We supply small makers of sandwich panels with complete lines. Their workers still spread two-component polyurethane by hand: coats vary, adhesive is wasted, and people breathe the vapour. They need an automatic adhesive spreading gantry that travels along the panel tables, coats each panel evenly and can be cleaned before the adhesive sets.

The hall has a track up to 100 m long, with panel tables on both sides. Its rails are 1,200 mm apart: a 90° ridge on the left and a flat bar 20 mm wide on the right. A UPN 65 channel inboard of each rail can take upward pull. Panels lie 0.5 to 2.9 m outside the left rail (main side) and 0.2 to 2.0 m outside the right one. The side changes a few times a shift.

Mains, air at 5 bar, and resin and hardener at 4 to 8 bar arrive in the hall's energy chain. The hall is dry and dusty, and adhesive drips. The hall's light curtains must be able to stop the machine.

| Need | Target |
|---|---|
| Volume | 12 a year |
| Panel width, main / second side | 2.4 / 1.8 m |
| Height of panel face | 1.0 to 1.6 m, coated from at most 100 mm above |
| Nozzle height across a panel | steady within 10 mm |
| Coat | 150 to 500 g/m² |
| Output at 500 g/m², 5 Pa·s | 6 m²/min, moves included |
| Resin to hardener | 100:100 to 100:10 |
| Dispensing head with adhesive | 10 kg |
| Push on the outermost point | 300 N |
| Change of side | one person, 2 minutes |
| Emergency stop of the head | within 100 mm |
| Stops and everyday controls | 0.6 to 1.7 m above floor |
| Size across track, along track, height | 5.2 × 2.1 × 3.7 m |
| Mass | 1,800 kg |
| Supply | 400 V three-phase, 4 kW |

## Design

**One arm for two tables**

The track settles the first choice. A portal over a table would need a rail beyond it, and there is none, so the machine has to reach out from a trolley on rails 1.2 m apart. Two fixed arms would serve both sides but double the carriage, lift and head. I take one boom on a column that turns through 180°.

I measure x from the column axis. The far panel edges lie 2.9 m outside the left rail and 2.0 m outside the right one. A column in the middle of the trolley would need 3.5 m of reach on the main side. Set 100 mm inside the left rail, it needs 3.0 m on one side and 3.1 m on the other. The carriage therefore runs from 415 to 3,215 mm, a stroke of 2,800.

That position is bad for balance. I estimate 600 kg·m of boom and carriage outside the left wheels, with the carriage at the tip. Seven steel billets of 0.42 × 0.18 × 0.10 m weigh 59 kg each. Most hang at the right-hand side member and together they give back about 400 kg·m. The margin against tipping is then about 1.5, to be confirmed by weighing; without the billets the trolley would tip. About 900 N remains at the tip, less than the lift can pull if the head catches. So four 25 mm claws reach under the upper lips of the track's channels. The boom may turn only with the carriage parked.

**Height and stiffness**

A stack may be 1.6 m high. I put the boom's underside at 1,860 mm, and its lowest attachment, the drip tray, at 1,790. The nozzles hang at 1,866 when raised and come down 800 to 1,066, which is 66 mm above the lowest panel.

Boom and carriage put about 6.2 kN·m on the column (330 kg at 1.45 m and 49 kg at 3.2 m). In a 245 × 8 tube that is only 18 MPa, so stiffness decides. The tube's bending changes the nozzle height by about 2.6 mm across a 2.4 m panel. A 168 × 8 tube would give 8.5 mm and leave almost nothing for ring, welds and track. The beam is a 150 × 350 × 4 hollow section and adds less than 1 mm. Its height also lets me set the carriage's two rails 245 mm apart.

**Turning and locking the boom**

A motor for a few turns a shift would bring a drive, a brake and a powered arm sweeping the hall. A sealed slewing ring lets one person push the boom round. One 170 J damper ends the swing on each side; with about 1,200 kg·m² of boom it can stop roughly 0.5 rad/s, or 1.8 m/s at the tip. Shoving harder than that will hit the hard stop. If someone keeps pushing with 300 N at the tip, that adds 86 J over the damper's 25 mm stroke at a radius of 290 mm, and it can stop only 0.37 rad/s. A speed-limiting damper on the ring must therefore keep the boom below 0.37 rad/s under that push; its drag has to be worked out and will make the change of side slower.

A spring-extended air cylinder drives a 20 mm steel pin into a tapered socket at either end of the swing. A 300 N push at the tip is about 1,000 N·m, or 4.8 kN at the pin's radius of 207 mm. Over a lever of 19 mm that bends the pin to 118 MPa. The 8° taper takes out the play, but 8° is close to the friction angle of steel, so I must test that repeated pushes don't work the pin out.

**Carriage and lift**

At 5 kg/min a 150 g/m² coat covers 33 m²/min. With a strip 490 mm wide that calls for 68 m/min, and I sized the drive for 80, but the brake's stopping distance allows only 60. The drive's speed limit is set there, and for the thinnest coat the pumps slow to 4.4 kg/min. A 750 W servo through 7:1 on a pinion of 32 mm radius gives 2.4 × 7 × 0.92 / 0.032 = 480 N, with 1,400 N peak. A belt would need a tensioned pulley at the boom's tip, so I use a rack.

Rails and rack sit on strips welded to the beam. Milling a 3.87 m weldment needs a long machine; instead, levelling resin is cast on the strips against a straightedge. The slewing ring's seats are made the same way.

The lift is a 16 × 5 ball screw with a 400 W servo: 1.27 × 0.9 × 2π / 0.005 = 1,400 N for about 16 kg of ram and head. The mast is milled aluminium, with both rails' seats cut in one set-up so that they lie parallel. The ram is an 80 × 120 × 4 aluminium tube. Both axes have brakes.

**Keeping the adhesive from setting**

If the components met at the pumps, every hose would have a pot life. They stay apart up to a stainless gun block with one valve each, and first meet in a throwaway static mixer. A bar with 49 brass nozzles at 10 mm pitch spreads them. The nozzles are silver-brazed and the bar has a plug at each end, so it can be rodded through or burnt out. Two stays carry the bar; the mixer only conducts. Before the pot life ends, the head parks over its tray, is rinsed with resin and is blown empty.

Two servo gear pumps of 15 cm³ set the ratio by their speeds. On the carriage they would add about 22 kg at the tip, so they sit in the trolley's cabinet. The price is pressure: 3 l/min at 5 Pa·s loses 4.9 bar per metre of 12 mm hose. I estimate 44 bar in all, which takes 15 cm³ × 4.4 MPa / 2π = 10.5 N·m before losses, against 15 N·m from the drive. Relief valves open at 55 bar.

Two stainless pipes on an upright carry the components over to the column. They end in swivels, because the hoses tolerate bending but not twist. Cables follow in a conduit. One energy chain serves the carriage and a second the lift.

**Trolley, cabinet and making**

The frame is welded from 160 × 80 × 8 hollow section. Grooved wheels on the left centre on the ridge; flat-tread wheels on the right float on the bar. A 0.75 kW brake motor with a 50:1 worm gearbox gives 175 N·m at the rear axle and 16 m/min. A galvanised tray catches drips. The cabinet has a welded partition between pumps and electrics. The touch panel sits in its left wall, with a stop button just round the corner. On the boom's tip the panel would be centred at 2,170 mm, 470 too high, so only the signal tower stands there.

At 12 a year no mould or die pays for itself. Parts are sawn, laser-cut, folded, bent, welded, turned or milled; drives, guides, pumps, valves and controls are bought.

Assembly starts with frame, counterweights and axles, then the tray. Column and ring follow, then the cabinet, the beam in its saddle, carriage, lift and head, and last covers, pipes and chains. A hatch in the deck opens to the travel drive.

**Check against the brief**

- Volume: met; the only special tools are drilling jigs and the masters for the resin seats.
- Panel width: met. The lowered head covers 515 to 3,215 mm on the main side (2.7 m). On the second side it must first clear the cabinet, so it covers 1,215 to 3,215 (2.0 m).
- Panel height: met, from 66 mm above the lowest panel and with 190 mm of clearance over the highest stack.
- Steady nozzle height: to be tested; column and beam use about 3.5 of the 10 mm.
- Coat: to be tested; 60 m/min suffices if the pumps are slowed for the thinnest coat.
- Output: to be tested. A 2.4 m pass takes 7.1 s and the step to the next about 2.4 s, which gives 7.4 m²/min.
- Ratio: to be tested for accuracy at 100:10.
- Head of 10 kg: met; the lift has 1,400 N, and ram and head together weigh 16 × 9.81 = 157 N.
- Push of 300 N: strength met at 118 MPa in the pin, whose C45 yields at about 300 even when only normalised; its hold in the taper is to be tested.
- Change of side: missed. One person can push the boom round, but nothing yet keeps it below 0.37 rad/s. The speed-limiting damper's drag has to be worked out, and the time then tested with it and the real ring's friction.
- Emergency stop: to be tested. At 60 m/min the carriage carries 34 J. Under power the drive's peak force stops it in 24 mm, which leaves 76 ms for reaction at 1 m/s. If the power fails, the 700 N brake alone takes 48 mm and has 52 ms to close. At 80 m/min, with 60 J, it would take 86 mm and have only 10 ms, which is too short. The trolley's own stop from 16 m/min has still to be worked out from its motor's brake torque.
- Controls: missed for a worker beyond a table, who can reach no stop. On the trolley they comply: the touch panel is centred at 1,080 mm, and the two stop buttons are at 1,040 and 1,200. Stops at the same height must stand along the tables' outer edges, wired in with the light curtains; their number and places have to be worked out with the buyer.
- Size: met, at 4.65 × 1.91 × 3.33 m.
- Mass: met by estimate, at 1,550 kg; about a quarter is counterweight.
- Supply: met; the motors' shaft ratings add up to 3.4 kW and the 24 V supply adds 0.24. The pumps use only 10.5 N·m × 200 rpm = 0.22 kW each of their 0.75, which leaves room for losses.
- Light curtains: a socket on the cabinet's back leads them to the safety relay; to be tested in the hall.
- Cleaning: to be tested; rinsing and blowing out must leave mixer and bar open within the pot life.
- Vapour: not shown. Nobody has to spread by hand, but the machine has no extraction; what people still breathe has to be measured, and extraction sized if it is too much.
- Dust and drips: to be tested. Ring and ball blocks are sealed and the cabinet's fan has a filter, but the rack and the lift's screw are open.

**Open points**

The model that follows still lacks these, and both hold up its release:

- the limit on the boom's swing
- the stops beyond the tables

design.py (build123d, millimetres) builds the pieces and their assembly, and ends with product, the parts list, where each made piece names the folder of its shop programs. Its other words: bodies: what moves as one, the first standing still; joins: how the copies of a body hold; joints: a tree, each at 0 in the pose drawn; stops: copies that meet at the end of a range; loops: pins that close a linkage; couples: gears, screws, belts and cables; followers: pushed along until they touch; rolls: how it runs on the floor; cables: drawn only; order: each copy with the way it comes from, and how far; show: about six seconds of the product at work; along: threaded on before the wire is fixed; yearly: how many are made in a year; spec: the ratings, loads, sizes and flows of such a product; drives: what moves each axis; tools: tool points with their payload; unit: two parts of one bought reducer or screw. Part 1 of 6:

FILE: design.py
"""Cantilever adhesive spreading gantry: trolley, swing column, boom, carriage, lift and two-component head."""

import math
from functools import cache
from itertools import pairwise

from build123d import *


X, Y, Z = Vector(1, 0, 0), Vector(0, 1, 0), Vector(0, 0, 1)
CLEAR = {4: 4.5, 5: 5.5, 6: 6.6, 8: 9, 10: 11, 12: 13.5, 16: 17.5}  # ISO 273, medium
PITCH = {4: 0.7, 5: 0.8, 6: 1, 8: 1.25, 10: 1.5, 12: 1.75, 14: 2, 16: 2}  # ISO 261, coarse
SINK_D = 10  # DIN 974 counterbore for M5
CLINCH = {4: (5.4, 7.9, 2), 5: (6.4, 8.7, 2), 6: (8.7, 11, 4)}  # self-clinching nuts: hole, body and height
FINE = 1.5  # pitch of glands, plugs, mixer, dampers and cylinder nose
G12, G12_PITCH, G14, G14_PITCH = 20.95, 1.814, 13.15, 1.337  # ISO 228 G1/2 and G1/4
LEAD_IN = 0.5


def grid(us, vs):
    return [(u, v) for u in us for v in vs]


def pair(half, middle=0):
    return middle - half, middle + half


def row(first, step, count):
    return [first + step * k for k in range(count)]


def polar(radius, angle):
    return radius * math.cos(math.radians(angle)), radius * math.sin(math.radians(angle))


def ring(circle_d, count, start=0):
    return [polar(circle_d / 2, start + 360 * k / count) for k in range(count)]


# ---- Running gear
WHEEL_D, WHEEL_W, HUB_D, HUB_L = 200, 50, 50, 25
# The track belongs to the hall. Its left rail has a ridge of 90 degrees, which centres the guide wheels; the right wheels float on a bar 20 wide.
# Inboard of each rail lies a channel UPN 65, whose upper lip the claws pass under, 2 clear. Off its track the trolley stands on the wheels' flanges.
TREAD_D, TREAD_W, TREAD_MOUTH = 182, 32, 34
VEE_ROOT = 4
VEE_D = WHEEL_D - (TREAD_MOUTH - VEE_ROOT)
CLAW_Y, CLAW_T, CLAW_SHANK, CLAW_REACH, CLAW_TOE_Z = (-290, 440), 25, (-40, 0), 34, (8, 33)  # across: outward from the side member's middle
CLAW_KNEE_Z = 55  # below it, the channel passes between shank and wheel; above it, the shank widens to the side member's flat underside
CLAW_BUFFER = (sum(CLAW_SHANK) / 2, 30)  # meets the stop at the track's end
BUFFER_D, BUFFER_L = 40, 32
GAUGE, LEFT_WHEEL_X = 1200, -100
WHEEL_X = (LEFT_WHEEL_X, LEFT_WHEEL_X + GAUGE)
AXLE_D, AXLE_Y, AXLE_Z = 35, (-450, 620), WHEEL_D / 2
AXLE_L, AXLE_TAP, AXLE_PLAY = GAUGE + WHEEL_W - 1, (10, 22), 0.06
TRACK_X = LEFT_WHEEL_X + GAUGE / 2
KEY_W, KEY_H, KEY_L, KEY_SINK, KEY_TO = 10, 8, 56, 5, 20.8  # DIN 6885 A 10 x 8
STUB_L, STUB_SPAN, KEY_IN = 380, 250, 36  # the front wheels run free, each on an axle of its own
WHEEL_KEY_X, STUB_KEY_X = pair(AXLE_L / 2 - KEY_IN), (KEY_IN - STUB_L / 2,)
END_WASHER_D, END_WASHER_T = 50, 6
PILLOW_H, PILLOW_HOLES, PILLOW_FOOT, PILLOW_W, PILLOW_SLOT, PILLOW_WASHER_T = 47.6, 127, 17, 50, (20, 17), 2.5  # UCP207, for M14
PAD_L, PAD_W, PAD_T = 170, 60, 20
GEARMOTOR_X, WORM_RISE, WORM_RATIO, WORM_FACE_PCD, WORM_COLLAR = 97, 75, 50, 95, 65
DRIVE_KEY_X = (*WHEEL_KEY_X, GEARMOTOR_X - TRACK_X)
TORQUE_T, TORQUE_W, TORQUE_Z, TORQUE_BORE = 6, 140, (-65, 185), 60
TORQUE_SPOTS = grid((-45, 0, 45), [160])
FEELER_X, FEELER_Z, FEELER_T, FEELER_LEG, TRACK_SWITCH_Z = (260, 300), (90, 230), 4, 50, 60  # the switch reads the cams at the track's ends

# ---- Frame and counterweights
RHS_W, RHS_H, RHS_WALL, RHS_R = 80, 160, 8, 12
FRAME_Z = AXLE_Z + PILLOW_H + PAD_T
FRAME_TOP = FRAME_Z + RHS_H
SIDE_X = pair(GAUGE / 2 - WHEEL_W / 2 - HUB_L - PILLOW_W / 2, TRACK_X)
COLUMN_MEMBER_Y = pair(130)
CABINET_MEMBER_Y = (-985, -555)
CROSS_Y = (*CABINET_MEMBER_Y, *COLUMN_MEMBER_Y, 755)
SIDE_Y = (CROSS_Y[0] - RHS_W / 2, CROSS_Y[-1] + RHS_W / 2)
CROSS_X = (SIDE_X[0] + RHS_W / 2, SIDE_X[1] - RHS_W / 2)
BEARER_Y = (CROSS_Y[-2] + RHS_W / 2, CROSS_Y[-1] - RHS_W / 2)
AXLE_BEARER_X, AXLE_BEARER_Y = (SIDE_X[0] + STUB_SPAN, SIDE_X[1] - STUB_SPAN), (CROSS_Y[1] + RHS_W / 2, CROSS_Y[2] - RHS_W / 2)
TRACK_SWITCH_SPOT = (sum(FEELER_X) / 2, BEARER_Y[0] + 30)
OUTRIGGER_X = (-175, SIDE_X[0] - RHS_W / 2)
SEAT_W, SEAT_T, SEAT_R = 340, 25, 20
WEIGHT_L, WEIGHT_H, WEIGHT_T, WEIGHT_Z = 420, 180, 100, 235
WEIGHT_SPOTS = grid(pair(PILLOW_HOLES / 2), [0])
OUTER_WEIGHT_Y, INNER_WEIGHT_Y, REAR_WEIGHT_X, WEIGHT_ACCESS = (-780, -136, 286), 440, 465, 24

# ---- Tray
TRAY_X, TRAY_Y, TRAY_Z = (-200, 1200), (-1080, 820), (135, 400)
LEG_W, LEG_LIFT = 25, 5  # the tray stands on its legs until it is fitted; then they clear the floor
RIM_T, TRAY_T, TRAY_LIP = 3, 2, 11
DECK_TOP = FRAME_TOP + TRAY_T
DECK_SPOTS = grid(SIDE_X, (-330, 300, 740))
DECK_GLAND = (165, 215)
HATCH_X, HATCH_Y, HATCH_LAP = (45, 325), (270, 690), 20  # over the travel drive
HATCH_SPOTS = grid((HATCH_X[0] - HATCH_LAP / 2, HATCH_X[1] + HATCH_LAP / 2), (HATCH_Y[0] - HATCH_LAP / 2, sum(HATCH_Y) / 2, HATCH_Y[1] + HATCH_LAP / 2))
TOW_X, TOW_Y, TOW_TOP, TOW_T = (670, 970), (725, 790), 550, 6  # tows the hall's energy chain, and grips its resin, hardener, air and mains lines
TOW_SPOTS, TOW_GLANDS, TOW_CHAIN_SPOTS = grid((700, 940), [CROSS_Y[-1]]), grid(row(715, 70, 4), [460]), grid(pair(75, sum(TOW_X) / 2), [525])

# ---- Column and swing joint
TUBE_D, TUBE_WALL = 245, 8
FOOT_D, FOOT_T, FOOT_Z, VENT_D = 340, 20, FRAME_TOP + SEAT_T, 90
FOOT_SPOTS = ring(300, 12, 15)
FLANGE_D, FLANGE_T, SPIGOT_H, SPIGOT_PLAY = 370, 22, 3, 0.1
RING_Z, RING_H, RING_BORE, RING_SPLIT, RING_STEP = 1480, 62, 250, 306, 7
INNER_RING_SPOTS, OUTER_RING_SPOTS = ring(276, 12, 15), ring(340, 12, 10)
RING_SINK, FIXTURE_SPOTS = 13, ring(130, 6, 30)  # the flanges are screwed down through these to be faced
RING_BED_T, RING_ACCESS_D, RING_ACCESS_SPOTS = 1, 14, INNER_RING_SPOTS[2::6]  # swung by steps, the two holes show a key all twelve inner screws
UPPER_FLANGE_Z = RING_Z + RING_H + 2 * RING_BED_T
SWING = 180
LOCK_R, LOCK_ANGLE, EAR_R, LOCK_STROKE = 207, -35, 25, 22
LOCK_SPOT, SOCKET_SPOTS = polar(LOCK_R, LOCK_ANGLE), ring(2 * LOCK_R, 2, LOCK_ANGLE)
PIN_D, PIN_L, PIN_PLAY, PIN_NOSE, PIN_TAPER, PIN_ENTRY, PIN_TAP = 20, 80, 0.05, 22, 8, 18, (10, 17)  # the taper seats without play
SOCKET_D, SOCKET_L, SOCKET_SPIGOT, SOCKET_LEAD, SOCKET_TAP = 40, 48, (24, 18), 2, (16, 35)
SOCKET_WASHER = (40, 17, 6)  # DIN 7349
PIN_TOP = UPPER_FLANGE_Z - SOCKET_L + PIN_ENTRY - RING_Z
PIN_SLOPE = 2 * math.tan(math.radians(PIN_TAPER))
PIN_TIP = PIN_D - PIN_PLAY - PIN_NOSE * PIN_SLOPE
LOCK_TRACK_W, LOCK_TRACK_T, LOCK_TRACK_GAP, SMALL_EAR_R = 26, 12, 0.2, 14  # flush with the sockets' mouths: a pin let go in mid swing rides on it
LOCK_TRACK_SPOTS = [polar(LOCK_R, LOCK_ANGLE - angle) for angle in (20, 90, 160)]
GUIDE_D, GUIDE_L, GUIDE_SHANK, GUIDE_TOP, PRESS = 45, 78, 30, FLANGE_T + 6, 0.02
CLIP_ROOT, CLIP_GROOVE = 28.6, 1.6  # DIN 471, 30 x 1.5
NOSE_D, NOSE_L, NOSE_RELIEF = 30, 20, 26  # ISO 6432 pattern, bore 32
STOP_R, SIDE_SWITCH_R, STOP_ANGLES = 290, 252, (108, 56)  # behind the column: where the upper flange's two arms end the swing
STOP_ARM_W, STOP_ARM_R, SHELF_R = 45, 310, 332
POST_R, POST_T, POST_TOP, POST_BACK = (238, 318), 20, 28, 25
DAMPER_D, DAMPER_L, DAMPER_STROKE, DAMPER_BUTTON, DAMPER_NUT = 33, 100, 25, (25, 13), (40, 8)  # M33 x 1.5; the button ends on the body, as a hard stop
HEAD_W, HEAD_T, WASHER_T = 380, 25, 3
HEAD_SPOTS = grid(pair(155), (-48, 0, 48))
GUSSET_T, GUSSET_L, GUSSET_H, GUSSET_TOE, GUSSET_HOLE_D, GUSSET_HOLE = 12, 130, 125, 35, 48, (72, -46)

# ---- Boom: heights count from its underside
BOOM_Z, BOOM_H, TIP_X, TAIL_X = 1860, 500, -3380, 490
BAND_Z = (190, 330)  # the bare beam between the two covers
BEAM_W, BEAM_H, BEAM_WALL, BEAM_R, SADDLE_T = 150, 350, 4, 8, 20
BEAM_FACE, BEAM_TOP = BEAM_W / 2, SADDLE_T + BEAM_H
SADDLE_X, REAR_CHEEK_X, CHEEK_T = -455, -170, 12
SHIM_T, SHIM_FOOT = 2, 30  # the shim is picked to suit the width of each beam
FRONT_CHEEK_SPOTS = grid(row(-320, 100, 8), (90, 140))
REAR_CHEEK_SPOTS = [spot for spot in FRONT_CHEEK_SPOTS if spot[0] > REAR_CHEEK_X]
NUT_BAR_T, NUT_BAR_EDGE = 12, 15
BULKHEAD_T, BULKHEAD_PLAY, BULKHEAD_WINDOW = 10, 1, (90, 220)
END_SPOTS = grid(pair(50), pair(145, SADDLE_T + BEAM_H / 2))
COVER_Y, COVER_T, COVER_LIP, COVER_BACK, SHEET_GAP = -90, 2, 20, 60, 0.5
COVER_SPOTS = grid(row(-3280, 545, 6), pair(40))
SPACER_D, SPACER_L = 16, SADDLE_T - COVER_T
TROUGH_W, TROUGH_H, TROUGH_T = 160, 100, 1.5  # stock cable trough
TROUGH_Y = (COVER_Y + COVER_T, COVER_Y + COVER_T + TROUGH_W)
TROUGH_FLOOR = BEAM_TOP + TROUGH_T
TROUGH_SPOTS = [(x, y) for x, y in zip(row(-3300, 460, 9), (-50, 50) * 5)]
BEAM_GLAND = (-950, 35)
TIP_T, TIP_Y, TIP_Z, TIP_HEEL, TIP_SHOULDER = 12, (-150, 390), (-30, 515), 120, 180
TAIL_T = 20
TOWER_SPOT, TOWER_HOLES, TOWER_OUT, TOWER_D, TOWER_STEM, TOWER_BUSH, LENS_H = (0, SADDLE_T + BEAM_H / 2), pair(16), 42, 32, 325, 14, 80  # the stem lifts the lamps above the tip plate
PARK_X, PARK_Y, PARK_DEPTH, PARK_T = (-445, -260), (95, 625), 70, 3
PARK_ARM_Y, PARK_FLANGE = (-40, 75), 38  # the side walls run on under the saddle, and hang from it
PARK_SPOTS = grid((PARK_X[0] + 23, PARK_X[1] - 23), (-20, 55))
BRIDGE_X, BRIDGE_Y, BRIDGE_TOP, BRIDGE_T, BRIDGE_FOOT = -500, (-68, 65), 750, 6, 90
BRIDGE_CONDUIT, BRIDGE_HOSES = (15, 600), grid([-45], (705, 650))
BRIDGE_SPOTS, BRIDGE_EARTHS = grid((BRIDGE_X + 28, BRIDGE_X + 78), (-45, 0, 45)), grid((0, 40), [725])
STAND_X, STAND_Y, STAND_TOP, STAND_T, STAND_LEG = -20, (-15, 45), BOOM_H, 3, 55  # the conduit only lies on it, and slides off as the boom swings
STAND_SPOTS = grid([STAND_X + 32], (0, 30))

# ---- Carriage drive, on the boom's far side
PARKED_X, STROKE = -415, 2800
STRIP_W, STRIP_T, BED_T, BED_SHOULDER = 30, 8, 2, 3.5
STRIP_FACE = BEAM_FACE + STRIP_T + BED_T
RAIL_Z, RAIL_X, RAIL_PITCH, RAIL_HOLES = (90, 335), -3365, 60, 52
RAIL_L, RAIL_SPOTS = RAIL_PITCH * RAIL_HOLES, row(RAIL_PITCH / 2, RAIL_PITCH, RAIL_HOLES)
SIZE_20 = dict(w=20, h=17.5, screw=5, sink=(9.5, 8.5), top=30, block=(77.5, 44), holes=(36, 32), deep=6, under=4.6)  # HGR20, HGH20CA
SIZE_15 = dict(w=15, h=15, screw=4, sink=(7.5, 5.3), top=28, block=(61.4, 34), holes=(26, 26), deep=5, under=4.3)  # HGR15, HGH15CA
MODULE, PINION_TEETH, PINION_SPOT, RACK_W, RACK_BACK, BACKLASH = 2, 32, (130, 180), 24, 22, 0.15
PINION_R = MODULE * PINION_TEETH / 2
RACK_X, RACK_L, RACK_Z = -3185, 3000, PINION_SPOT[1] + PINION_R
RACK_SPOTS, RACK_SCREW_Z, RACK_SINK = row(62.5, 125, 24), RACK_BACK - 8, 7
GEAR_RATIO, GEAR_PILOT, GEAR_SPOTS, GEAR_L, GEAR_SHAFT, GEAR_SHAFT_L, GEAR_COLLAR = 7, 50, ring(68, 4, 45), 95, 20, 44, 20
SERVO_80 = dict(w=80, l=125, pilot=70, spots=ring(90, 4, 45), screw=6, flange=8, shaft=19, out=35)  # IEC 80 flange, 750 W
BRAKED_80 = SERVO_80 | dict(l=165)  # the same with brake
SERVO_60 = dict(w=60, l=165, pilot=50, spots=ring(70, 4, 45), screw=5, flange=7, shaft=14, out=30)  # IEC 60 flange, 400 W with brake
SWITCH_D, SWITCH_L, SWITCH_GAP = 12, 60, 2  # M12 x 1 inductive switch
END_BUFFER_D, END_BUFFER_L, END_BUFFER_Z, OVERRUN = 63, 50, 268, 10  # squeezed by 25 it still keeps the blocks on their rails
STRIKER_T, STRIKER_NOTCH, STRIKER_HOLES, STRIKER_TAP = 10, 22, grid([0], pair(18)), (6, 17)
RIB_L, RIB_T, RIB_TOE = 100, 12, 15

# ---- Carriage and lift: x counts from the mast's middle, z from the boom's underside
PLATE_X, PLATE_Z, PLATE_T, PLATE_R, PLATE_SINK = (-95, 185), (55, 370), 15, 10, 6.5
PLATE_Y = STRIP_FACE + SIZE_20["top"]
BUFFER_SPOT = (PLATE_Y + PLATE_T / 2, END_BUFFER_Z)
END_SWITCH_OUT = STRIKER_T + OVERRUN / 2  # a striker pad trips its switch between the end of the stroke and the buffer
END_SWITCH_SPOTS = grid((PARKED_X - STROKE + PLATE_X[0] - END_SWITCH_OUT, PARKED_X + PLATE_X[1] + END_SWITCH_OUT), [300])  # just beyond the stroke
STOP_BLOCK_X = row(PARKED_X + PLATE_X[1] + STRIKER_T + OVERRUN + END_BUFFER_L, 12, 2)
STOP_BLOCK_Y, STOP_BLOCK_Z = (BEAM_FACE, 160), pair(35, END_BUFFER_Z)
GUARD_Y, GUARD_Z, GUARD_T, GUARD_TAP = (BEAM_FACE + 4, PLATE_Y + PLATE_T), (107, 205), 3, (5, 11)
GUARD_SPOTS = grid([PLATE_Y + PLATE_T / 2], (130, 185))
BLOCK_SPOTS = grid((-62, 95), RAIL_Z)
BLOCK_SCREW_SPOTS = [(x + u, z + v) for x, z in BLOCK_SPOTS for u, v in grid(*(pair(h / 2) for h in SIZE_20["holes"]))]
MAST_W, MAST_Z, MAST_WEB, MAST_T, MAST_GAP = 160, (60, 1150), 15, 32, 100
MAST_SKIM = 1.5  # faced off the bar's back and off the rails' seats
MAST_Y = PLATE_Y + PLATE_T
MAST_SPOTS, MAST_WASHER_T = grid(pair(38), (130, 230, 330)), 1.6
LIFT, LIFT_RAIL_X, LIFT_RAIL_HOLES = 800, pair(62), 17
LIFT_RAIL_SPOTS = row(RAIL_PITCH / 2, RAIL_PITCH, LIFT_RAIL_HOLES)
MAST_RAIL_SPOTS = grid(LIFT_RAIL_X, [MAST_Z[0] + z for z in LIFT_RAIL_SPOTS])
MAST_RAIL_TAP, MAST_BACK_TAP, MAST_END_TAP = (4, 12), (6, 14), (8, 20)
SCREW_D, SCREW_LEAD, SCREW_RISE = 16, 5, 25  # SFU1605 on BK12 and BF12
SCREW_Y = MAST_Y + MAST_WEB + SCREW_RISE
FLOATING_Z, FIXED_Z, UNIT_HOLES, UNIT_LUG = 167, 1075, pair(23), 32.5
FLOATING_W, FIXED_W = 20, 25
FLOATING_ROWS, FIXED_ROWS = [FLOATING_W / 2], pair(6.5, FIXED_W / 2)
UNIT_SPOTS = grid(UNIT_HOLES, [FLOATING_Z + z for z in FLOATING_ROWS] + [FIXED_Z + z for z in FIXED_ROWS])
BUMPER_D, BUMPER_BORE, BUMPER_L = 29, 21, 15  # with either one squeezed flat, the blocks are still on their rails
HOME_SWITCH_SPOT = (-38, 1045)
MOTOR_PLATE_W, MOTOR_PLATE_D, MOTOR_PLATE_T = 150, 76, 12
MOTOR_PLATE_SPOTS = grid(pair(65), [MAST_Y + MAST_T / 2])
HOOD_W, HOOD_Z, HOOD_SIDE_Z, HOOD_SIDE_D, HOOD_D, HOOD_T = 90, (1115, 1430), 1165, 65, 105, 1.5
HOOD_SPOTS = grid(pair(25), [1132])
SLIDE_W, SLIDE_H, SLIDE_T, SLIDE_Z = 164, 200, 12, 960
SLIDE_Y = MAST_Y + MAST_T + SIZE_15["top"]
LIFT_BLOCK_SPOTS = grid(LIFT_RAIL_X, (SLIDE_Z - 45, SLIDE_Z + 65))
LIFT_SCREW_SPOTS = [(x + u, z + v) for x, z in LIFT_BLOCK_SPOTS for u, v in grid(*(pair(h / 2) for h in SIZE_15["holes"]))]
HOUSING_W, HOUSING_H, HOUSING_Z, NUT_D, NUT_FLANGE, NUT_SPOTS = 54, 40, 1025, 28, 10, ring(38, 4, 45)
HOUSING_SPOTS, HOUSING_TAP, NUT_TAP = grid(pair(21), pair(12, HOUSING_Z)), (5, 12), (5, 12)
RAM_W, RAM_D, RAM_WALL, RAM_R, RAM_Z, ACCESS_D = 80, 120, 4, 5, (300, SLIDE_Z + SLIDE_H / 2), 16
RAM_Y = SLIDE_Y + SLIDE_T
RAM_SPOTS = grid(pair(22), (885, 985))

# ---- Head
GUN_W, GUN_D, GUN_H, GUN_Z = 90, 70, 70, 311
NOZZLE_Y = RAM_Y + RAM_D + GUN_D / 2
GUN_SPOTS = grid(pair(25), pair(23, GUN_Z + GUN_H / 2))
VALVE_X, PORT_DEPTH, OUTLET_X, GUN_WAY_D, CROSS_WAY_D, LASER_SPOT = pair(22), 12, pair(7), 8, 9, (30, 22)
VALVE_FLANGE, VALVE_HOLES, VALVE_TAP = (42, 66, 10), grid(pair(15), pair(26)), (5, 12)
VALVE_SPOTS = [(x + u, v) for x in VALVE_X for u, v in VALVE_HOLES]
PORT_TAP, PLUG_TAP, GUN_TAP, CROSS_WAY_L = PORT_DEPTH + 1, (10, 10, 1), (6, 14), 42
MIXER_THREAD, MIXER_L, MIXER_SEAT = 30, 240, PORT_TAP + 3 * FINE
MIXER_PIN, MIXER_PIN_SPOT, MIXER_PIN_SEAT = (3, 10), (0, 10), 6  # ISO 2338: it clocks the mixer's nose
SPIGOT_D, SPIGOT_L, SPIGOT_GROOVE = 18, 16, (14.8, 2.7, 8)  # the mixer's outlet slides in the boss, on an O-ring 14.5 x 2
SEAL_CORD, SEAL_SEAT, GUN_SEAL_D = 2, 1.5, 12  # ISO 3601 O-rings in faces are squeezed by a quarter; 8 x 2 in the gun
BAR_L, BAR_TUBE_L, BAR_W, BAR_WALL, BAR_R, BAR_INLET = 500, 494, 25, 3, 3.5, 13
BAR_END_W, BAR_END_T, BAR_FOOT, BAR_PLUG = 28, 10, 12, 18
BOSS_D, BOSS_L, BOSS_LEAD = 22, 30, (1.2, 2)
BAR_Z = GUN_Z - MIXER_L - BOSS_L - BAR_W / 2
NOZZLE_SPOTS, NOZZLE_D, NOZZLE_TIP, NOZZLE_L, NOZZLE_SEAT, NOZZLE_BORE = row(-240, 10, 49), 8, 3.5, 10, 5, 1.8
NOZZLE_RIM, SOLDER_GAP = 2, 0.08
BAR_LUG_Y, BAR_LUG_W, BAR_LUG_TAP = pair(100), 20, (8, 15)
BAR_LUG_Z = BAR_Z + (BAR_W + BAR_LUG_W) / 2
STAY_T, STAY_Z, STAY_EDGE, STAY_WINDOW_D, STAY_WINDOW = 8, (290, 410), 15, 100, (310, 150)
STAY_SPOTS, STAY_FOOT_SPOTS = grid(pair(34, RAM_Y + RAM_D / 2), (346, 396)), grid([NOZZLE_Y + y for y in BAR_LUG_Y], [BAR_LUG_Z])

# ---- Energy chains: u runs from the fixed pin toward the bend, v across to the moving run
CHAIN_Y, CHAIN_END_X, CHAIN_END_Z, CHAIN_FIXED_X, LIFT_CHAIN_X, LIFT_CHAIN_Z = -10, 75, 970, -1660, 114, (885, 1125)
LIFT_CHAIN_R, LIFT_CHAIN_Y = 150, MAST_Y + 32.5  # of the boom chain's series, which leaves the hoses room to lie free
ANCHOR_X, ANCHOR_W, ANCHOR_T = (CHAIN_FIXED_X + 25, CHAIN_FIXED_X + 105), 120, 8
ANCHOR_PLATE_SPOTS = grid((ANCHOR_X[0] + 35, ANCHOR_X[1] - 12), pair(45, CHAIN_Y))
BOOM_CHAIN = dict(name="boom link", pitch=80, links=28, w=110, h=50, plate=4, foot=2, screw=6, u=-X, v=Z, bulge=160, sag=45, limit=50,
                  start=Vector(CHAIN_FIXED_X, CHAIN_Y, BOOM_Z + TROUGH_FLOOR + ANCHOR_T + 27), end=Vector(PARKED_X + CHAIN_END_X, CHAIN_Y, BOOM_Z + CHAIN_END_Z))
LIFT_CHAIN = dict(name="lift link", pitch=80, links=13, w=60, h=50, plate=2.5, foot=7.5, screw=5, u=Z, v=Y, bulge=LIFT_CHAIN_R, sag=0, limit=32, stop=10,
                  start=Vector(PARKED_X + LIFT_CHAIN_X, LIFT_CHAIN_Y, BOOM_Z + LIFT_CHAIN_Z[0]),
                  end=Vector(PARKED_X + LIFT_CHAIN_X, LIFT_CHAIN_Y + 2 * LIFT_CHAIN_R, BOOM_Z + LIFT_CHAIN_Z[1]))
CHAIN_POST, CHAIN_PLAY = 12, 0.2  # screw posts of the end links
CHAIN_BACK_BEND = 4  # degrees; a link bends by its chain's limit the other way


def end_holes(chain):
    """How far an end link's two screws lie from its pin, and from its middle."""
    return chain["h"] / 2 + CHAIN_POST, chain["w"] / 2 - CHAIN_POST / 2


ANCHOR_SPOTS = grid([CHAIN_FIXED_X + end_holes(BOOM_CHAIN)[0]], pair(end_holes(BOOM_CHAIN)[1], CHAIN_Y))
DRIVER_SPOTS = grid([CHAIN_END_X + end_holes(BOOM_CHAIN)[0]], pair(end_holes(BOOM_CHAIN)[1], CHAIN_Y))
LIFT_ANCHOR_SPOTS, LIFT_DRIVER_SPOTS = (grid(pair(end_holes(LIFT_CHAIN)[1], LIFT_CHAIN_X), [z - end_holes(LIFT_CHAIN)[0]]) for z in LIFT_CHAIN_Z)
CHAIN_PLATE_X, CHAIN_PLATE_Z, CHAIN_PLATE_T = (48, 148), (836, 1140), 6
CHAIN_PLATE_SPOTS, CARRIAGE_EARTH = grid([65], (1040, 1100)), (130, 1100)
ARM_X, ARM_Y, ARM_T, ARM_UP = (70, 130), -80, 4, 85
ARM_FLOOR = CHAIN_END_Z - BOOM_CHAIN["h"] / 2 - BOOM_CHAIN["foot"]
ARM_SPOTS = grid([100], (968, 1000))
LUG_Y = LIFT_CHAIN["end"].Y + LIFT_CHAIN["h"] / 2 + LIFT_CHAIN["foot"]
LUG_ROOT_Y, LUG_ROOT_Z, LUG_Z, LUG_RETURN = (RAM_Y + 20, RAM_Y + RAM_D), (1005, 1055), (1065, 1111), 30
LUG_SPOTS = grid((RAM_Y + 38, RAM_Y + 93), [sum(LUG_ROOT_Z) / 2])

# ---- Upright, pipes and conduits
UPRIGHT_SPOT, UPRIGHT_W, UPRIGHT_WALL, UPRIGHT_R, UPRIGHT_TOP = (720, 450), 60, 8, 12, 2392
UPRIGHT_FOOT, UPRIGHT_FOOT_T = (80, 170), 12
UPRIGHT_Z = DECK_TOP + UPRIGHT_FOOT_T
UPRIGHT_SPOTS = grid(pair(20), pair(62))
CLIP_Z, CLAMP_Z, CLAMP_X, CLAMP_H = (700, 1380, 1650, 1960, 2250), (1330, 2267), 730, 18
CLAMP_W, CLAMP_L, CLAMP_SPACER_T = 68, 30, 20  # the spacer leaves a spanner room round the unions' nuts, 36 across flats
PIPE_D, PIPE_WALL, PIPE_RISE, PIPE_R, PIPE_BEND, PIPE_OUT, PIPE_HEADING = 22, 2, 1860, 60, 95, 490, 215
SWIVEL_Z, SWIVEL_SPINDLE_D = (24, 44), 22  # where the tail's spindle runs in its housing, from the pipe's end
SWIVEL_RACE_D, SWIVEL_RACE_Z = 28, (32, 38)  # the row of balls that holds it in
PIPE_STARTS = [Vector(CLAMP_X + dx, UPRIGHT_SPOT[1] + UPRIGHT_W / 2 + CLAMP_SPACER_T + CLAMP_H, z) for dx, z in ((18, 1200), (-18, 1135))]
CONDUIT_D, SIDE_CONDUIT_D, CLIP_RISE, CLIP_REACH = 62, 44, 39, 21
BIG_GLAND, MID_GLAND, SMALL_GLAND, COUPLING_THREAD = 63, 40, 25, 22
COUPLING_STUB, HOSE_END_GRIP, HOSE_END_L = 24, 10, 42  # ISO 8434-1 bulkhead union 15 L, and the hose's swivel nut on it

# ---- Cabinet
CAB_X, CAB_Y, CAB_Z, CAB_T, CAB_LAP = (80, 1160), (-1020, -520), (DECK_TOP, 1285), 2, 20
CAB_MID = sum(CAB_X) / 2
OPENING_X, OPENING_Z, DOOR_GAP, DOOR_D = (113, 1127), (435, 1257), 3, 15
DOOR_W, DOOR_H = (OPENING_X[1] - OPENING_X[0] - 3 * DOOR_GAP) / 2, OPENING_Z[1] - OPENING_Z[0] - 2 * DOOR_GAP
DOOR_X, DOOR_Z = (OPENING_X[0] + DOOR_GAP / 2, OPENING_X[1] - DOOR_GAP / 2), sum(OPENING_Z) / 2
HINGE_W, HINGE_H, HINGE_T, HINGE_Z = 20, 88, 6, pair(358)
HINGE_SPOTS = grid([13], pair(24))
SEAL_Y, GASKET_T, GASKET_W = CAB_Y[0] + DOOR_D + 4, 6, 12  # the doors' edges press into the foam
WINDOW_X = [(OPENING_X[0] + 10, CAB_MID - 9), (CAB_MID + 9, OPENING_X[1] - 10)]
WINDOW_Z = (OPENING_Z[0] + 10, OPENING_Z[1] - 10)
DOOR_LOCK_Y, DOOR_LOCK_H, DOOR_LOCK_FOOT, DOOR_LOCK_HOLES = -970, 64, 5, grid([0], pair(43))
TONGUE_X, TONGUE_W, TONGUE_L, TONGUE_LEG = 26, 18, 58, 40  # from the partition's middle
RELEASE_D, RELEASE_SPOTS = 8, grid(pair(TONGUE_X, CAB_MID), [DOOR_LOCK_Y + 20])  # a triangular key frees each lock from the roof
RELEASE_GRIP, RELEASE_SEAT = 10, (-TONGUE_X, RELEASE_SPOTS[0][1] - DOOR_LOCK_Y)  # the rod is screwed into the lock's release spindle
RELEASE_L = CAB_Z[1] - DOOR_Z - DOOR_LOCK_H / 2 + RELEASE_GRIP
PARTITION_Y, PARTITION_GLAND, SAFETY_GLAND = SEAL_Y + CAB_T, (-700, 1050), (-790, 1150)
WET_FLOOR_SPOTS, DRY_FLOOR_SPOTS = grid((160, 540), CABINET_MEMBER_Y), grid((700, 940), CABINET_MEMBER_Y)
PUMP_X = (260, 440)
COUPLING_SPOTS = [*grid([x + u for x in PUMP_X for u in pair(25)], [390]), (560, 450)]  # resin out and in, hardener out and in, air in
SIDE_STOP_SPOT, RESET_SPOT, BACK_STOP_SPOT, GUARD_SOCKET_SPOT, GUARD_SOCKET = (-900, 1040), (-900, 950), (160, 1200), (748, 400), 20
BUTTON_HOLE = 22.5  # IEC 60947-5-1, 22 mm
PANEL_SPOT, PANEL_CUT, PANEL_HOLES = (-810, 1080), (190, 140), grid(pair(102), pair(77))  # in the left wall
CONDUIT_SPOT, SIDE_CONDUIT_SPOT, MAINS_SPOT, LOCK_LINE_SPOT, EARTH_SPOTS = (680, 450), (300, 1085), (1050, 450), (240, 1200), grid((930, 860, 790), [450])
INLET_CUT, INLET_HOLES, LUG_T = 50, grid(pair(30), pair(30)), 1  # IEC 60309, 16 A
AIR_SET_SPOT, ISLAND_SPOT, AIR_HOLES = (490, 720), (480, 930), pair(62)
AIR_SCREW_SPOTS, AIR_BRACKET_T = [(x + u, z) for x, z in (AIR_SET_SPOT, ISLAND_SPOT) for u in AIR_HOLES], 3
MAIN_SWITCH_SPOT, FAN_SPOT, OUTLET_SPOT, FAN_CUT, FAN_HOLES = (-900, 1150), (-830, 520), (-720, 1130), 125, grid(pair(69), pair(69))
MOUNT_X, MOUNT_Z, MOUNT_T = (640, 1120), (540, 1250), 3
MOUNT_Y, MOUNT_MID = CAB_Y[1] - CAB_T - SPACER_L - MOUNT_T, sum(MOUNT_X) / 2
MOUNT_SPOTS = grid((MOUNT_X[0] + 18, MOUNT_X[1] - 18), (MOUNT_Z[0] + 18, MOUNT_Z[1] - 18))
DIN_Z, DUCT_Z, DIN_L, DUCT_L, DIN_HOLES = (1160, 620), (1050, 720), 470, 450, (-205, 0, 205)  # EN 60715 top-hat rail 35 x 7.5
DRIVE_X, INVERTER_X, DRIVE_Z, DRIVE_HOLES = row(800, 75, 4), 700, 885, pair(92)
PANEL_SCREW_SPOTS = [(MOUNT_MID + x, z) for x, z in grid(DIN_HOLES, (*DIN_Z, *DUCT_Z))]
DRIVE_SCREW_SPOTS = [(x, DRIVE_Z + z) for x, z in grid((INVERTER_X, *DRIVE_X), DRIVE_HOLES)]
DEVICE_SIZES = {"Circuit breaker": (72, 85, 76, 4), "Contactor": (45, 78, 92, 5), "Power supply": (68, 124, 125, 4), "Safety relay": (45, 99, 115, 7),
                "Controller": (105, 100, 82, 14), "Terminal row": (200, 56, 48, 24)}  # width, height, depth and terminals a side
DEVICES = (("Circuit breaker", 681), ("Circuit breaker", 754), ("Contactor", 813), ("Contactor", 859), ("Power supply", 916), ("Safety relay", 973), ("Controller", 1051))
DRIVE_PLUGS = {"motor": (3, -48, 26), "encoder": (3, 12, 16), "bus": (3, 56, 14), "mains": (-19, 45, 25), "24 V and torque off": (-19, -30, 15)}  # across, up and half length

# ---- Metering unit
PUMPS = ("resin pump", "hardener pump")
PUMP_SENSORS = ("Pressure sensor", "Inlet sensor")  # at each pump's outlet and inlet
PUMP_BASE_X, PUMP_BASE_Y, PUMP_BASE_T, PUMP_SPOTS = (130, 570), (-997, -545), 12, grid(PUMP_X, [-850])
PUMP_Z = DECK_TOP + CAB_T + PUMP_BASE_T
MANIFOLD_W, MANIFOLD_H, PORT_X, PORT_WAY, SENSOR_WAY, PUMP_WAY = 120, 50, pair(18), 12, 7, 12
G12_STUD, G12_TAP = 14, 16  # ISO 1179 stud end and port G1/2
MANIFOLD_SPOTS, SEAL_D = grid(pair(48), pair(48)), 18  # O-ring 14 x 2
PUMP_D, PUMP_H, PUMP_PILOT, PUMP_SHAFT, PUMP_SHAFT_L, PUMP_HOLES, PUMP_TAP = 108, 60, 34, 14, 30, ring(96, 4), (6, 14)
BELL_L, BELL_FOOT, BELL_TOP_D, BELL_TOP_T, BELL_WAIST, BELL_BORE, BELL_SEAT = 80, 8, 80, 10, 56, 46, 5
BELL_ACCESS_D, BELL_KEY_D, BELL_KEY_Z = 11, 10, (18, 49)  # for the gearbox's screws, and for the coupling's clamp screws


# ---- Features


def on_x(x, spots):
    return [Vector(x, y, z) for y, z in spots]


def on_y(y, spots):
    return [Vector(x, y, z) for x, z in spots]


def on_z(z, spots):
    return [Vector(x, y, z) for x, y in spots]


def around(spot, offsets):
    return [(spot[0] + u, spot[1] + v) for u, v in offsets]


def facing(point, way, across=None):
    """The place at point whose z looks along way."""
    return Plane(origin=point, x_dir=across or (Y if abs(way.X) > 0.9 else X), z_dir=way).location


def front(y):
    """The upright plane at y, drawn in x and z; it looks toward -y."""
    return Plane.XZ.offset(-y)


def rectangle(us, vs, r=0, mode=Mode.ADD):
    with Locations((sum(us) / 2, sum(vs) / 2)):
        size = abs(us[1] - us[0]), abs(vs[1] - vs[0])
        RectangleRounded(*size, r, mode=mode) if r else Rectangle(*size, mode=mode)


def circles(spots, d, mode=Mode.SUBTRACT):
    with Locations(*spots):
        Circle(d / 2, mode=mode)


def block(xs, ys, zs, mode=Mode.ADD):
    with Locations((min(xs), min(ys), min(zs))):
        Box(*(max(v) - min(v) for v in (xs, ys, zs)), align=Align.MIN, mode=mode)


def rod(d, zs, spots=((0, 0),), mode=Mode.ADD):
    with Locations(*on_z(min(zs), spots)):
        Cylinder(d / 2, max(zs) - min(zs), align=(Align.CENTER, Align.CENTER, Align.MIN), mode=mode)


def holes(points, way, d, depth, mode=Mode.SUBTRACT):
    """Holes into the face that looks along way."""
    with Locations(*[facing(point, way) for point in points]):
        Cylinder(d / 2, depth, align=(Align.CENTER, Align.CENTER, Align.MAX), mode=mode)


def blind_taps(points, way, d, depth, pitch=None):
    """Threads to that depth, drilled three pitches deeper."""
    pitch = pitch or PITCH[d]
    holes(points, way, d, depth)
    holes(points, way, round((d - pitch) * 10) / 10, depth + 3 * pitch)


def countersinks(points, way, d):
    """For ISO 10642 heads."""
    with Locations(*[facing(point, way) for point in points]):
        Cone(CLEAR[d] / 2, 1.12 * d, 1.12 * d - CLEAR[d] / 2, align=(Align.CENTER, Align.CENTER, Align.MAX), mode=Mode.SUBTRACT)


def outline(plane, points):
    with BuildSketch(plane) as sketch:
        Polygon(*points, align=None)
    return sketch.sketch


def turned(profile):
    """Revolves a profile of (diameter, z) about z."""
    revolve(outline(Plane.XZ, [(d / 2, z) for d, z in profile]), Axis.Z)


def hexagon(across, zs):
    extrude(outline(Plane.XY.offset(min(zs)), ring(across / math.cos(math.pi / 6), 6)), amount=max(zs) - min(zs), dir=Z)


def hollow_section(plane, us, vs, wall, r):
    with BuildSketch(plane) as sketch:
        rectangle(us, vs, r)
        rectangle((us[0] + wall, us[1] - wall), (vs[0] + wall, vs[1] - wall), max(r - wall, 0), Mode.SUBTRACT)
    return sketch.sketch


def fold(axis, span, corners, t):
    """Sheet t thick, bent through the corners of its middle line with an inside radius of t, and span long along axis."""
    plane = {"x": Plane.YZ.offset(span[0]), "y": front(span[1]), "z": Plane.XY.offset(span[0])}[axis]
    with BuildSketch(plane) as section:
        with BuildLine():
            FilletPolyline(*corners, radius=1.5 * t)
        trace(line_width=t)
    extrude(section.sketch, amount=span[1] - span[0], dir=plane.z_dir)


def inset(span, by):
    return span[0] + by, span[1] - by


def channel(span, back, rim, t):
    """Middle line of a U as wide as span outside, with its back's outer face at back and its edges at rim."""
    (a, b), middle = inset(span, t / 2), back + math.copysign(t / 2, rim - back)
    return [(a, rim), (a, middle), (b, middle), (b, rim)]


def swapped(corners):
    return [(v, u) for u, v in corners]


# ---- Frame, running gear and tray


def frame_tube(axis, span):
    plane = Plane.YZ.offset(span[0]) if axis == "x" else front(span[1])
    extrude(hollow_section(plane, pair(RHS_W / 2), (0, RHS_H), RHS_WALL, RHS_R), amount=span[1] - span[0])


def make_side_member(right=False):
    with BuildPart() as part:
        frame_tube("y", SIDE_Y)
        holes(on_z(RHS_H, [(0, y) for x, y in DECK_SPOTS if x == SIDE_X[0]]), Z, 8, RHS_WALL)
        if right:
            for way, ys in ((X, OUTER_WEIGHT_Y), (-X, [INNER_WEIGHT_Y])):  # room for the tips of the counterweights' screws
                holes(on_x(way.X * RHS_W / 2, [spot for y in ys for spot in around((y, WEIGHT_Z - FRAME_Z), WEIGHT_SPOTS)]), way, CLEAR[12], RHS_WALL)
        else:
            holes(on_x(RHS_W / 2, around((AXLE_Y[1], AXLE_Z - FRAME_Z), TORQUE_SPOTS)), X, 8, RHS_WALL)
    return part.part


def make_left_member():
    return make_side_member()


def make_right_member():
    return make_side_member(right=True)


def make_cross_member():
    with BuildPart() as part:
        frame_tube("x", CROSS_X)
        holes(on_z(RHS_H, [(x, 0) for x, y in WET_FLOOR_SPOTS + DRY_FLOOR_SPOTS if y == CROSS_Y[0]]), Z, 8, RHS_WALL)
        holes(on_y(-RHS_W / 2, around((REAR_WEIGHT_X, WEIGHT_Z - FRAME_Z), WEIGHT_SPOTS)), -Y, CLEAR[12], RHS_WALL)  # vents, and room for screw tips
    return part.part


def make_bearer():
    with BuildPart() as part:
        frame_tube("y", BEARER_Y)
        holes(on_z(RHS_H, around((0, UPRIGHT_SPOT[1]), UPRIGHT_SPOTS)), Z, 8, RHS_WALL)
        for way in (X, -X):  # the counterweights' screws go in through these
            holes(on_x(way.X * RHS_W / 2, grid(pair(PILLOW_HOLES / 2, INNER_WEIGHT_Y), [WEIGHT_Z - FRAME_Z])), way, WEIGHT_ACCESS, RHS_WALL)
    return part.part


def make_axle_bearer():
    with BuildPart() as part:
        frame_tube("y", AXLE_BEARER_Y)
    return part.part


def make_outrigger():
    with BuildPart() as part:
        frame_tube("x", OUTRIGGER_X)
    return part.part


def tapped_pad(thread):
    with BuildPart() as part:
        with BuildSketch():
            Rectangle(PAD_L, PAD_W)
            circles(grid(pair(PILLOW_HOLES / 2), [0]), thread)
        extrude(amount=PAD_T)
    return part.part


def make_pad():
    return tapped_pad(12)


def make_bearing_pad():
    return tapped_pad(14)


def make_rail_claw():
    """Holds the trolley down if the head is caught or someone hangs on the tip, and carries a buffer."""
    with BuildPart() as part:
        (inner, outer), (low, high), root = CLAW_SHANK, CLAW_TOE_Z, RHS_W / 2 - RHS_R
        with BuildSketch():
            Polygon((inner, low), (CLAW_REACH, low), (CLAW_REACH, high), (outer, high), (outer, CLAW_KNEE_Z), (root, FRAME_Z), (-root, FRAME_Z), (inner, CLAW_KNEE_Z), align=None)
            fillet(vertices().filter_by(lambda corner: corner.Y < CLAW_KNEE_Z - 1), 4)
            circles([CLAW_BUFFER], 8)
        extrude(amount=CLAW_T / 2, both=True)
    return part.part


def make_column_seat():
    with BuildPart() as part:
        with BuildSketch():
            RectangleRounded(SEAT_W, SEAT_W, SEAT_R)
            circles(FOOT_SPOTS, 16)
        extrude(amount=SEAT_T)
    return part.part


def make_counterweight():
    with BuildPart() as part:
        with BuildSketch():
            Rectangle(WEIGHT_L, WEIGHT_H)
            circles(WEIGHT_SPOTS, CLEAR[12])
        extrude(amount=WEIGHT_T)
    return part.part


def make_axle(length, keys, wheel_ends):
    with BuildPart() as part:
        with BuildSketch(Plane.YZ):
            Circle((AXLE_D - AXLE_PLAY) / 2)
        extrude(amount=length / 2, both=True)
        with BuildSketch(Plane.XY.offset(AXLE_D / 2)):
            with Locations(*grid(keys, [0])):
                SlotOverall(KEY_L, KEY_W)
        extrude(amount=-KEY_SINK, mode=Mode.SUBTRACT)
        for way in wheel_ends:
            blind_taps([way * length / 2], way, *AXLE_TAP)
    return part.part


def make_idle_axle():
    return make_axle(STUB_L, STUB_KEY_X, [-X])


def make_drive_axle():
    return make_axle(AXLE_L, DRIVE_KEY_X, [-X, X])


def wheel_profile(root_d=None, root_w=None):
    """From the outer face to the end of the hub, along the outside; with a groove if its root is given."""
    mouth = pair(TREAD_MOUTH / 2, WHEEL_W / 2)
    tread = [(WHEEL_D, mouth[0]), *grid([root_d], pair(root_w / 2, WHEEL_W / 2)), (WHEEL_D, mouth[1])] if root_d else []
    return [(WHEEL_D - 4, 0), (WHEEL_D, 2), *tread, (WHEEL_D, WHEEL_W - 2), (WHEEL_D - 4, WHEEL_W),
            (HUB_D, WHEEL_W), (HUB_D, WHEEL_W + HUB_L - 1), (HUB_D - 2, WHEEL_W + HUB_L)]


def grooved_wheel(root_d, root_w):
    with BuildPart() as part:
        top = WHEEL_W + HUB_L
        turned([*wheel_profile(root_d, root_w), (AXLE_D + 2, top), (AXLE_D, top - 1), (AXLE_D, 0)])
        block((0, KEY_TO), pair(KEY_W / 2), (0, top), Mode.SUBTRACT)
    return part.part


def make_wheel():
    return grooved_wheel(TREAD_D, TREAD_W)


def make_guide_wheel():
    return grooved_wheel(VEE_D, VEE_ROOT)


def make_end_washer():
    with BuildPart() as part:
        with BuildSketch():
            Circle(END_WASHER_D / 2)
            circles([(0, 0)], CLEAR[10])
        extrude(amount=END_WASHER_T)
    return part.part


def make_torque_plate():
    with BuildPart() as part:
        with BuildSketch():
            rectangle(pair(TORQUE_W / 2), TORQUE_Z, 15)
            circles([(0, 0)], TORQUE_BORE)
            circles(ring(WORM_FACE_PCD, 4, 45), CLEAR[8])
            circles(TORQUE_SPOTS, CLEAR[8])
        extrude(amount=TORQUE_T)
    return part.part


def make_switch_bracket():
    with BuildPart() as part:
        back, floor = BEARER_Y[0] + FEELER_T / 2, FEELER_Z[0] + FEELER_T / 2
        fold("x", FEELER_X, [(back, FEELER_Z[1]), (back, floor), (BEARER_Y[0] + FEELER_LEG, floor)], FEELER_T)
        holes(on_z(FEELER_Z[0], [TRACK_SWITCH_SPOT]), -Z, SWITCH_D + 0.5, FEELER_T)
    return part.part


def make_leg():
    with BuildPart() as part:
        with BuildSketch():
            Rectangle(LEG_W, LEG_W)
        extrude(amount=TRAY_Z[1] - LEG_LIFT)
    return part.part


def clear_span(span):
    """Between the legs, about the middle."""
    return pair((span[1] - span[0]) / 2 - LEG_W)


def make_rim(span):
    with BuildPart() as part:
        corners = [(0, 0), (LEG_W, 0), (LEG_W, RIM_T), (RIM_T, RIM_T), (RIM_T, LEG_W), (0, LEG_W)]
        extrude(outline(Plane.YZ, corners), amount=clear_span(span)[1], both=True)
    return part.part


def make_end_rim():
    return make_rim(TRAY_X)


def make_side_rim():
    return make_rim(TRAY_Y)


def make_wall(span):
    with BuildPart() as part:
        fold("x", clear_span(span), [(TRAY_T / 2, TRAY_Z[1] - TRAY_Z[0] - RIM_T), (TRAY_T / 2, TRAY_T / 2), (TRAY_LIP, TRAY_T / 2)], TRAY_T)
    return part.part


def make_end_wall():
    return make_wall(TRAY_X)


def make_side_wall():
    return make_wall(TRAY_Y)


def make_deck():
    with BuildPart() as part:
        with BuildSketch():
            rectangle(inset(TRAY_X, RIM_T + TRAY_T), inset(TRAY_Y, RIM_T + TRAY_T))
            for x, y in grid(TRAY_X, TRAY_Y):
                rectangle(pair(LEG_W + SHEET_GAP, x), pair(LEG_W + SHEET_GAP, y), mode=Mode.SUBTRACT)
            RectangleRounded(SEAT_W + 4, SEAT_W + 4, SEAT_R + 2, mode=Mode.SUBTRACT)
            rectangle(HATCH_X, HATCH_Y, 10, Mode.SUBTRACT)
            circles(HATCH_SPOTS, CLINCH[5][0])
            circles(DECK_SPOTS + WET_FLOOR_SPOTS + DRY_FLOOR_SPOTS + TOW_SPOTS + around(UPRIGHT_SPOT, UPRIGHT_SPOTS), CLEAR[8])
            circles([DECK_GLAND], MID_GLAND + 0.5)
        extrude(amount=TRAY_T)
    return part.part


def make_hatch():
    with BuildPart() as part:
        with BuildSketch():
            rectangle(inset(HATCH_X, -HATCH_LAP), inset(HATCH_Y, -HATCH_LAP), 10)
            circles(HATCH_SPOTS, CLEAR[5])
        extrude(amount=TRAY_T)
    return part.part

def make_tow_bracket():
    with BuildPart() as part:
        foot, wall = DECK_TOP + TOW_T / 2, TOW_Y[1] - TOW_T / 2
        fold("x", TOW_X, [(TOW_Y[0], foot), (wall, foot), (wall, TOW_TOP)], TOW_T)
        holes(on_z(DECK_TOP, TOW_SPOTS), -Z, CLEAR[8], TOW_T)
        holes(on_y(TOW_Y[1], TOW_CHAIN_SPOTS), Y, CLEAR[8], TOW_T)
        holes(on_y(TOW_Y[1], TOW_GLANDS), Y, MID_GLAND + 0.5, TOW_T)
    return part.part


# ---- Column


def make_column_foot():
    with BuildPart() as part:
        with BuildSketch():
            Circle(FOOT_D / 2)
            circles([(0, 0)], VENT_D)
            circles(FOOT_SPOTS, CLEAR[16])
        extrude(amount=FOOT_T)
    return part.part


def make_tube(d, bore, length):
    with BuildPart() as part:
        with BuildSketch():
            Circle(d / 2)
            circles([(0, 0)], bore)
        extrude(amount=length)
    return part.part


def make_lower_tube():
    return make_tube(TUBE_D, TUBE_D - 2 * TUBE_WALL, RING_Z - FLANGE_T - FOOT_Z - FOOT_T)


def make_upper_tube():
    return make_tube(TUBE_D, TUBE_D - 2 * TUBE_WALL, BOOM_Z - HEAD_T - UPPER_FLANGE_Z - FLANGE_T)


def ear(spot, r):
    SlotCenterPoint(Vector(spot) / 2, spot, 2 * r)


def lower_flange_outline():
    """With an ear for the lock, and a shelf for the dampers' posts."""
    with BuildSketch() as sketch:
        with BuildLine():
            CenterArc((0, 0), SHELF_R, STOP_ANGLES[1], STOP_ANGLES[0] - STOP_ANGLES[1])
            Polyline(polar(SHELF_R, STOP_ANGLES[0]), (0, 0), polar(SHELF_R, STOP_ANGLES[1]))
        make_face()
        Circle(FLANGE_D / 2)
        ear(LOCK_SPOT, EAR_R)
        circles([(0, 0)], VENT_D)
    return sketch.sketch


def upper_flange_outline():
    """With ears for the sockets and the lock's track, and an arm for each end of the swing."""
    with BuildSketch() as sketch:
        Circle(FLANGE_D / 2)
        for spot in SOCKET_SPOTS:
            ear(spot, EAR_R)
        for spot in LOCK_TRACK_SPOTS:
            ear(spot, SMALL_EAR_R)
        for angle, side in ((STOP_ANGLES[0], 1), (STOP_ANGLES[1] - SWING, -1)):
            with Locations(Rot(Z=angle)):
                rectangle((0, STOP_ARM_R), (0, side * STOP_ARM_W), 4)
        circles([(0, 0)], VENT_D)
    return sketch.sketch


def make_lower_flange():
    with BuildPart() as part:
        extrude(lower_flange_outline(), amount=FLANGE_T, dir=-Z)
        turned([(VENT_D, 0), (RING_BORE - SPIGOT_PLAY, 0), (RING_BORE - SPIGOT_PLAY, SPIGOT_H - LEAD_IN), (RING_BORE - SPIGOT_PLAY - 2 * LEAD_IN, SPIGOT_H), (VENT_D, SPIGOT_H)])
        holes(on_z(0, INNER_RING_SPOTS), Z, 12, FLANGE_T)
        holes(on_z(0, [LOCK_SPOT]), Z, GUIDE_SHANK, FLANGE_T)
        holes(on_z(SPIGOT_H, FIXTURE_SPOTS), Z, CLEAR[6], FLANGE_T + SPIGOT_H)
    return part.part


def make_upper_flange():
    with BuildPart() as part:
        extrude(upper_flange_outline(), amount=FLANGE_T, dir=Z)
        turned([(VENT_D, 0), (RING_SPLIT - SPIGOT_PLAY, 0), (RING_SPLIT - SPIGOT_PLAY, LEAD_IN - SPIGOT_H), (RING_SPLIT - SPIGOT_PLAY - 2 * LEAD_IN, -SPIGOT_H), (VENT_D, -SPIGOT_H)])
        holes(on_z(FLANGE_T, OUTER_RING_SPOTS), Z, CLEAR[12], FLANGE_T)
        holes(on_z(FLANGE_T, SOCKET_SPOTS), Z, SOCKET_SPIGOT[0], FLANGE_T)
        holes(on_z(FLANGE_T, LOCK_TRACK_SPOTS), Z, CLEAR[6], FLANGE_T)
        holes(on_z(FLANGE_T, RING_ACCESS_SPOTS), Z, RING_ACCESS_D, FLANGE_T + SPIGOT_H)
        holes(on_z(FLANGE_T, FIXTURE_SPOTS), Z, CLEAR[6], FLANGE_T + SPIGOT_H)
    return part.part


def make_column_head():
    with BuildPart() as part:
        with BuildSketch():
            RectangleRounded(HEAD_W, HEAD_W, 15)
            circles([(0, 0)], VENT_D)
            circles(HEAD_SPOTS, CLEAR[16])
        extrude(amount=HEAD_T)
    return part.part


def make_gusset():
    with BuildPart() as part:
        with BuildSketch():
            Polygon((0, 0), (0, -GUSSET_H), (GUSSET_TOE + 15, -GUSSET_H), (GUSSET_L, -GUSSET_TOE - 15), (GUSSET_L, 0), align=None)
            circles([GUSSET_HOLE], GUSSET_HOLE_D)
        extrude(amount=GUSSET_T)
    return part.part


def make_lock_guide():
    with BuildPart() as part:
        shank, relief = GUIDE_SHANK + PRESS, NOSE_RELIEF - GUIDE_L
        groove = [(shank, FLANGE_T + CLIP_GROOVE), (CLIP_ROOT, FLANGE_T + CLIP_GROOVE), (CLIP_ROOT, FLANGE_T), (shank, FLANGE_T)]
        turned([(PIN_D, GUIDE_TOP), (shank - 2, GUIDE_TOP), (shank, GUIDE_TOP - 2), *groove, (shank, 0), (GUIDE_D, 0), (GUIDE_D, 1 - GUIDE_L), (GUIDE_D - 2, -GUIDE_L),
                (NOSE_D, -GUIDE_L), (NOSE_D, NOSE_L + 1 - GUIDE_L), (NOSE_D - FINE, NOSE_L + 1 - GUIDE_L), (NOSE_D - FINE, relief), (PIN_D, relief)])
    return part.part


def make_lock_pin():
    with BuildPart() as part:
        d = PIN_D - PIN_PLAY
        turned([(0, 0), (d - 2, 0), (d, 1), (d, PIN_L - PIN_NOSE), (PIN_TIP + PIN_SLOPE, PIN_L - 1), (PIN_TIP - 2, PIN_L), (0, PIN_L)])
        blind_taps([Vector()], -Z, *PIN_TAP)
    return part.part


def socket_cone():
    """From the mouth inward, to the core of the screw's thread."""
    core = SOCKET_TAP[0] - PITCH[SOCKET_TAP[0]]
    seat = PIN_TIP + (PIN_ENTRY - SOCKET_LEAD) * PIN_SLOPE
    return [(seat + 2 * SOCKET_LEAD, -SOCKET_L), (seat, SOCKET_LEAD - SOCKET_L), (core, SOCKET_LEAD + (seat - core) / PIN_SLOPE - SOCKET_L)]


def make_lock_socket():
    with BuildPart() as part:
        d, top, cone = SOCKET_SPIGOT[0] - PRESS, SOCKET_SPIGOT[1], socket_cone()
        turned([(cone[-1][0], top), (d - 2, top), (d, top - 1), (d, 0), (SOCKET_D, 0), (SOCKET_D, LEAD_IN - SOCKET_L), (SOCKET_D - 2 * LEAD_IN, -SOCKET_L), *cone])
        holes([Z * top], Z, *SOCKET_TAP)
    return part.part


def make_lock_track():
    with BuildPart() as part:
        with BuildSketch():
            Circle(LOCK_R + LOCK_TRACK_W / 2)
            Circle(LOCK_R - LOCK_TRACK_W / 2, mode=Mode.SUBTRACT)
            with Locations(Rot(Z=LOCK_ANGLE)):
                rectangle(pair(2 * LOCK_R), (0, 2 * LOCK_R), mode=Mode.SUBTRACT)
            circles(SOCKET_SPOTS, SOCKET_D + 2 * LOCK_TRACK_GAP)
            fillet(vertices().filter_by(lambda corner: min(math.dist((corner.X, corner.Y), spot) for spot in SOCKET_SPOTS) < SOCKET_D), 1)
            circles(LOCK_TRACK_SPOTS, 6)
        extrude(amount=LOCK_TRACK_T)
    return part.part


def make_track_spacer():
    return make_tube(SPACER_D, 8, SOCKET_L - LOCK_TRACK_T)


def make_damper_post():
    """Stands on the lower flange; x counts from the column's axis, y from the damper's."""
    with BuildPart() as part:
        with BuildSketch():
            rectangle(POST_R, (RING_Z - UPPER_FLANGE_Z - FLANGE_T / 2, POST_TOP))
            fillet(vertices().sort_by(Axis.Y)[2:], 8)
            circles([(STOP_R, 0)], DAMPER_D + 0.5)
            circles([(SIDE_SWITCH_R, 0)], SWITCH_D + 0.5)
        extrude(amount=POST_T / 2, both=True)
    return part.part


# ---- Boom


def make_saddle():
    with BuildPart() as part:
        with BuildSketch():
            rectangle((SADDLE_X, TAIL_X), (-BEAM_FACE, BEAM_FACE + SHIM_T))
            circles(HEAD_SPOTS, 16)
            circles(PARK_SPOTS, 8)
        extrude(amount=SADDLE_T)
    return part.part


def make_cheek(start, spots):
    with BuildPart() as part:
        with BuildSketch():
            rectangle((start, TAIL_X), (0, BAND_Z[0]))
            circles(spots, CLEAR[10])
        extrude(amount=CHEEK_T)
    return part.part


def make_front_cheek():
    return make_cheek(SADDLE_X, FRONT_CHEEK_SPOTS)


def make_rear_cheek():
    return make_cheek(REAR_CHEEK_X, REAR_CHEEK_SPOTS)


def make_shim():
    with BuildPart() as part:
        with BuildSketch():
            rectangle((REAR_CHEEK_X, TAIL_X), (SHIM_FOOT, BAND_Z[0]))
            circles(REAR_CHEEK_SPOTS, CLEAR[12])
        extrude(amount=SHIM_T)
    return part.part


def make_nut_bar(spots):
    with BuildPart() as part:
        with BuildSketch():
            rectangle(*(inset((min(v), max(v)), -NUT_BAR_EDGE) for v in zip(*spots)))
            circles(spots, 10)
        extrude(amount=NUT_BAR_T)
    return part.part


def make_front_nut_bar():
    return make_nut_bar(FRONT_CHEEK_SPOTS)


def make_rear_nut_bar():
    return make_nut_bar(REAR_CHEEK_SPOTS)
